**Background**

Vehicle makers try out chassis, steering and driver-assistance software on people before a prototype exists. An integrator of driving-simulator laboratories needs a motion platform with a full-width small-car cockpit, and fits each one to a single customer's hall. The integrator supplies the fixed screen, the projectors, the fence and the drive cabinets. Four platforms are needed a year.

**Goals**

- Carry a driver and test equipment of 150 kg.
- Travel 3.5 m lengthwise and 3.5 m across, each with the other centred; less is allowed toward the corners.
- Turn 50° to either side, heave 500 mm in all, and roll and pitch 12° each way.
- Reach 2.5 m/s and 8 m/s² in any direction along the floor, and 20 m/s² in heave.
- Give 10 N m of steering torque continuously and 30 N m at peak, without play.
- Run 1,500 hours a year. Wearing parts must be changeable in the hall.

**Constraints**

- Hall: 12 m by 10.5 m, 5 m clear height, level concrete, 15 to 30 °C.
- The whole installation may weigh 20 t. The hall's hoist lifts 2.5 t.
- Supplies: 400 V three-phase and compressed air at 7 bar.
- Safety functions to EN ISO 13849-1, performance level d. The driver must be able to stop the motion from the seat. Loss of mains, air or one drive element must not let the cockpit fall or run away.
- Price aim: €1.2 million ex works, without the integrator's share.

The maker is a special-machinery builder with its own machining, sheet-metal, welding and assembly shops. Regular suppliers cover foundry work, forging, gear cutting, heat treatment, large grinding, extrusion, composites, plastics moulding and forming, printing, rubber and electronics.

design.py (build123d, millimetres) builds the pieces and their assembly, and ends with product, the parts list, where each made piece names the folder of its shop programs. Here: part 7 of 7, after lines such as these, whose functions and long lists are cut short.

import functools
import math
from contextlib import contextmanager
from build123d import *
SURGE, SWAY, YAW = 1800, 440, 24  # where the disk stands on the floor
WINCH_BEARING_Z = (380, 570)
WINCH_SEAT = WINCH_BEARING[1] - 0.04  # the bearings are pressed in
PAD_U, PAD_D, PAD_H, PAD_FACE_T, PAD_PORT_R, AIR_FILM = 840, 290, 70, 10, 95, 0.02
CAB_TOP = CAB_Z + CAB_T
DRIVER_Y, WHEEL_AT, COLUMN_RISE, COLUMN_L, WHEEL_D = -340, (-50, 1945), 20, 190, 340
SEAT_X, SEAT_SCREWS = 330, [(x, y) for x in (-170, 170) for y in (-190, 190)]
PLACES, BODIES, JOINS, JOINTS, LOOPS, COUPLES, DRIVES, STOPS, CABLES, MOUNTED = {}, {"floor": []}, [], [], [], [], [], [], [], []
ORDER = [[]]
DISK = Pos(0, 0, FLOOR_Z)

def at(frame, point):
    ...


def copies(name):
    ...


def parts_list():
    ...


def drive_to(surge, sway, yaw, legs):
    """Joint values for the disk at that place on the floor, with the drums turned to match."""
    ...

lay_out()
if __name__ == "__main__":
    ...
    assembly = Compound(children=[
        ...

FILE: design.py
        *copies("Screw M6x16 with nylon patch"),  # Screw M6x16 with nylon patch
    ])
    product = {
        "name": "cable-driven driving simulator motion platform",
        "yearly": 4,
        "pieces": parts_list(),
        "bodies": BODIES,
        "joins": JOINS,
        "joints": JOINTS,
        "loops": LOOPS,
        "couples": COUPLES,
        "stops": STOPS,
        "drives": DRIVES,
        "tools": [{"on": "Seat-1", "at": list(at(DISK, (SEAT_X + 60, DRIVER_Y, CAB_TOP + 160))), "payload_kg": 150}],
        # The fixed projection screen, its projectors, the fence with its gate, the operator's desk and the drive cabinets belong to the room, and are left out
        # The drives stand in cabinets beside the floor, on a 565 V DC bus from 400 V three-phase, fused at 250 A; their cables come through the energy chain to the service connector.
        #   Winches: four drives of 125 A, 250 A at peak, each with a power cable (4 x 35 mm2 and a brake pair) and an encoder cable, through floor ducts.
        #     Each keeps 3 kN or more on its rope, and reports a slack one by its torque.
        #   Legs and compensators: nine drives of 36 A, 110 A at peak, each with a power cable (4 x 6 mm2 and a brake pair) and an encoder cable, in the bundle.
        #   Steering: a 16 A drive, by two cables of the bundle, the nose loom and the cockpit's junction box. Trolley: a 16 A drive, through a floor duct.
        # Earth: each power cable's fourth core earths its motor; each winch stand, the disk and the cockpit have a 35 mm2 lead on a screw of its own.
        # 24 V, 60 A, backed up by a battery for a minute and fused in the cabinet: the safety controller, the drives' controls, and the thirteen motors' brakes, 27 A together, through their drives.
        #   If the mains fail, no brake closes at speed: the drives ramp down together on the energy that the moving masses feed back into the DC bus, and keep all four ropes taut.
        # 24 V, 16 A, on the same battery: the safety module, by the green hybrid cable with its safe fieldbus. Its outputs hold the six screws' brakes open, 1.25 A each.
        # 24 V, 10 A, on the same battery: the pad control board, by the grey cable with its fieldbus; it draws 5 A and works the air valve.
        #   Its six magnets (0.75 A each) are on two banks with a fuse each, and each pad has one of either. A bank lets go only while the safety module permits it, at a standstill.
        # 24 V and 48 V, fused at 10 A each, with network, by the loom's third cable to the junction box: displays, pedals, brake unit, seat, shakers, loudspeakers.
        # Stop circuit, 24 V, two channels, to the safety controller. By the green cable and the safety module: both stop buttons, the door latches, the limit switches, the screws' encoders,
        #   the distance sensors, the pressure switch, and a contact for each bank of magnets, closed by its coils' own current and proved to open at each release.
        #   By floor ducts: the light barriers, the gate's interlock and the buttons at desk and gate.
        #   On a stop the drives first ramp down together, with the ropes taut; only then do the brakes close, the torque go off and the doors unlock.
        # Air, 7 bar: the blue hose to the receiver, on to the valve, which is open without current, and one hose to each pad, whose porous face leaves about 2.5 bar in the film.
        #   A fourth hose runs beside the nose loom to the brake unit's air servo. The hall's air comes through the dryer on the apron, and on by a floor duct to the energy chain.
        # Brake fluid: one hose from the pedal's cylinder to the valve block with its accumulator; the brake unit presses against it through the modulator, by three braided hoses.
        # Each cable is drawn as one line with all its cores, and without the ties that hold them on disk and cockpit
        "cables": CABLES,
        "order": ORDER[0],
        "show": [
            {"move": drive_to(600, 0, 0, [190, 190, 60, 60, 60, 60]), "seconds": 1.3},
            {"move": drive_to(-900, -900, 25, [120, 120, 210, 210, 40, 40]), "seconds": 1.3},
            {"move": drive_to(-500, 1100, -20, [120, 120, 40, 40, 210, 210]), "seconds": 1.4},
            {"move": drive_to(300, 500, 0, [300] * 6), "seconds": 1},
            {"move": drive_to(SURGE, SWAY, YAW, [0] * 6), "seconds": 1.3},
        ],
        "tolerances": {
            "Winch housing": {"features": [{"at": [WINCH_SEAT / 2, 0, z + 20], "size": "JS7"} for z in WINCH_BEARING_Z]},
            "together": [["Nut housing", "Slider"], ["Guide bed", "Drive plate"], ["Guide bed", "Head plate"], ["Drive plate", "Belt cover"], ["Top ring", "Post"], ["Top ring", "Rope post"]],
        },
        "stands": False,
        "mounted": MOUNTED,
        "spec": {
            "grams": 17_000_000,
            "volts": 400,
            "flows": [{"of": "air", "bar": 7, "bore": 2.5, "in": list(at(DISK, (PAD_U - PAD_PORT_R, 22, PAD_H + 20))), "out": list(at(DISK, (PAD_U - PAD_PORT_R, 0, PAD_FACE_T + 3)))}],
        },
    }
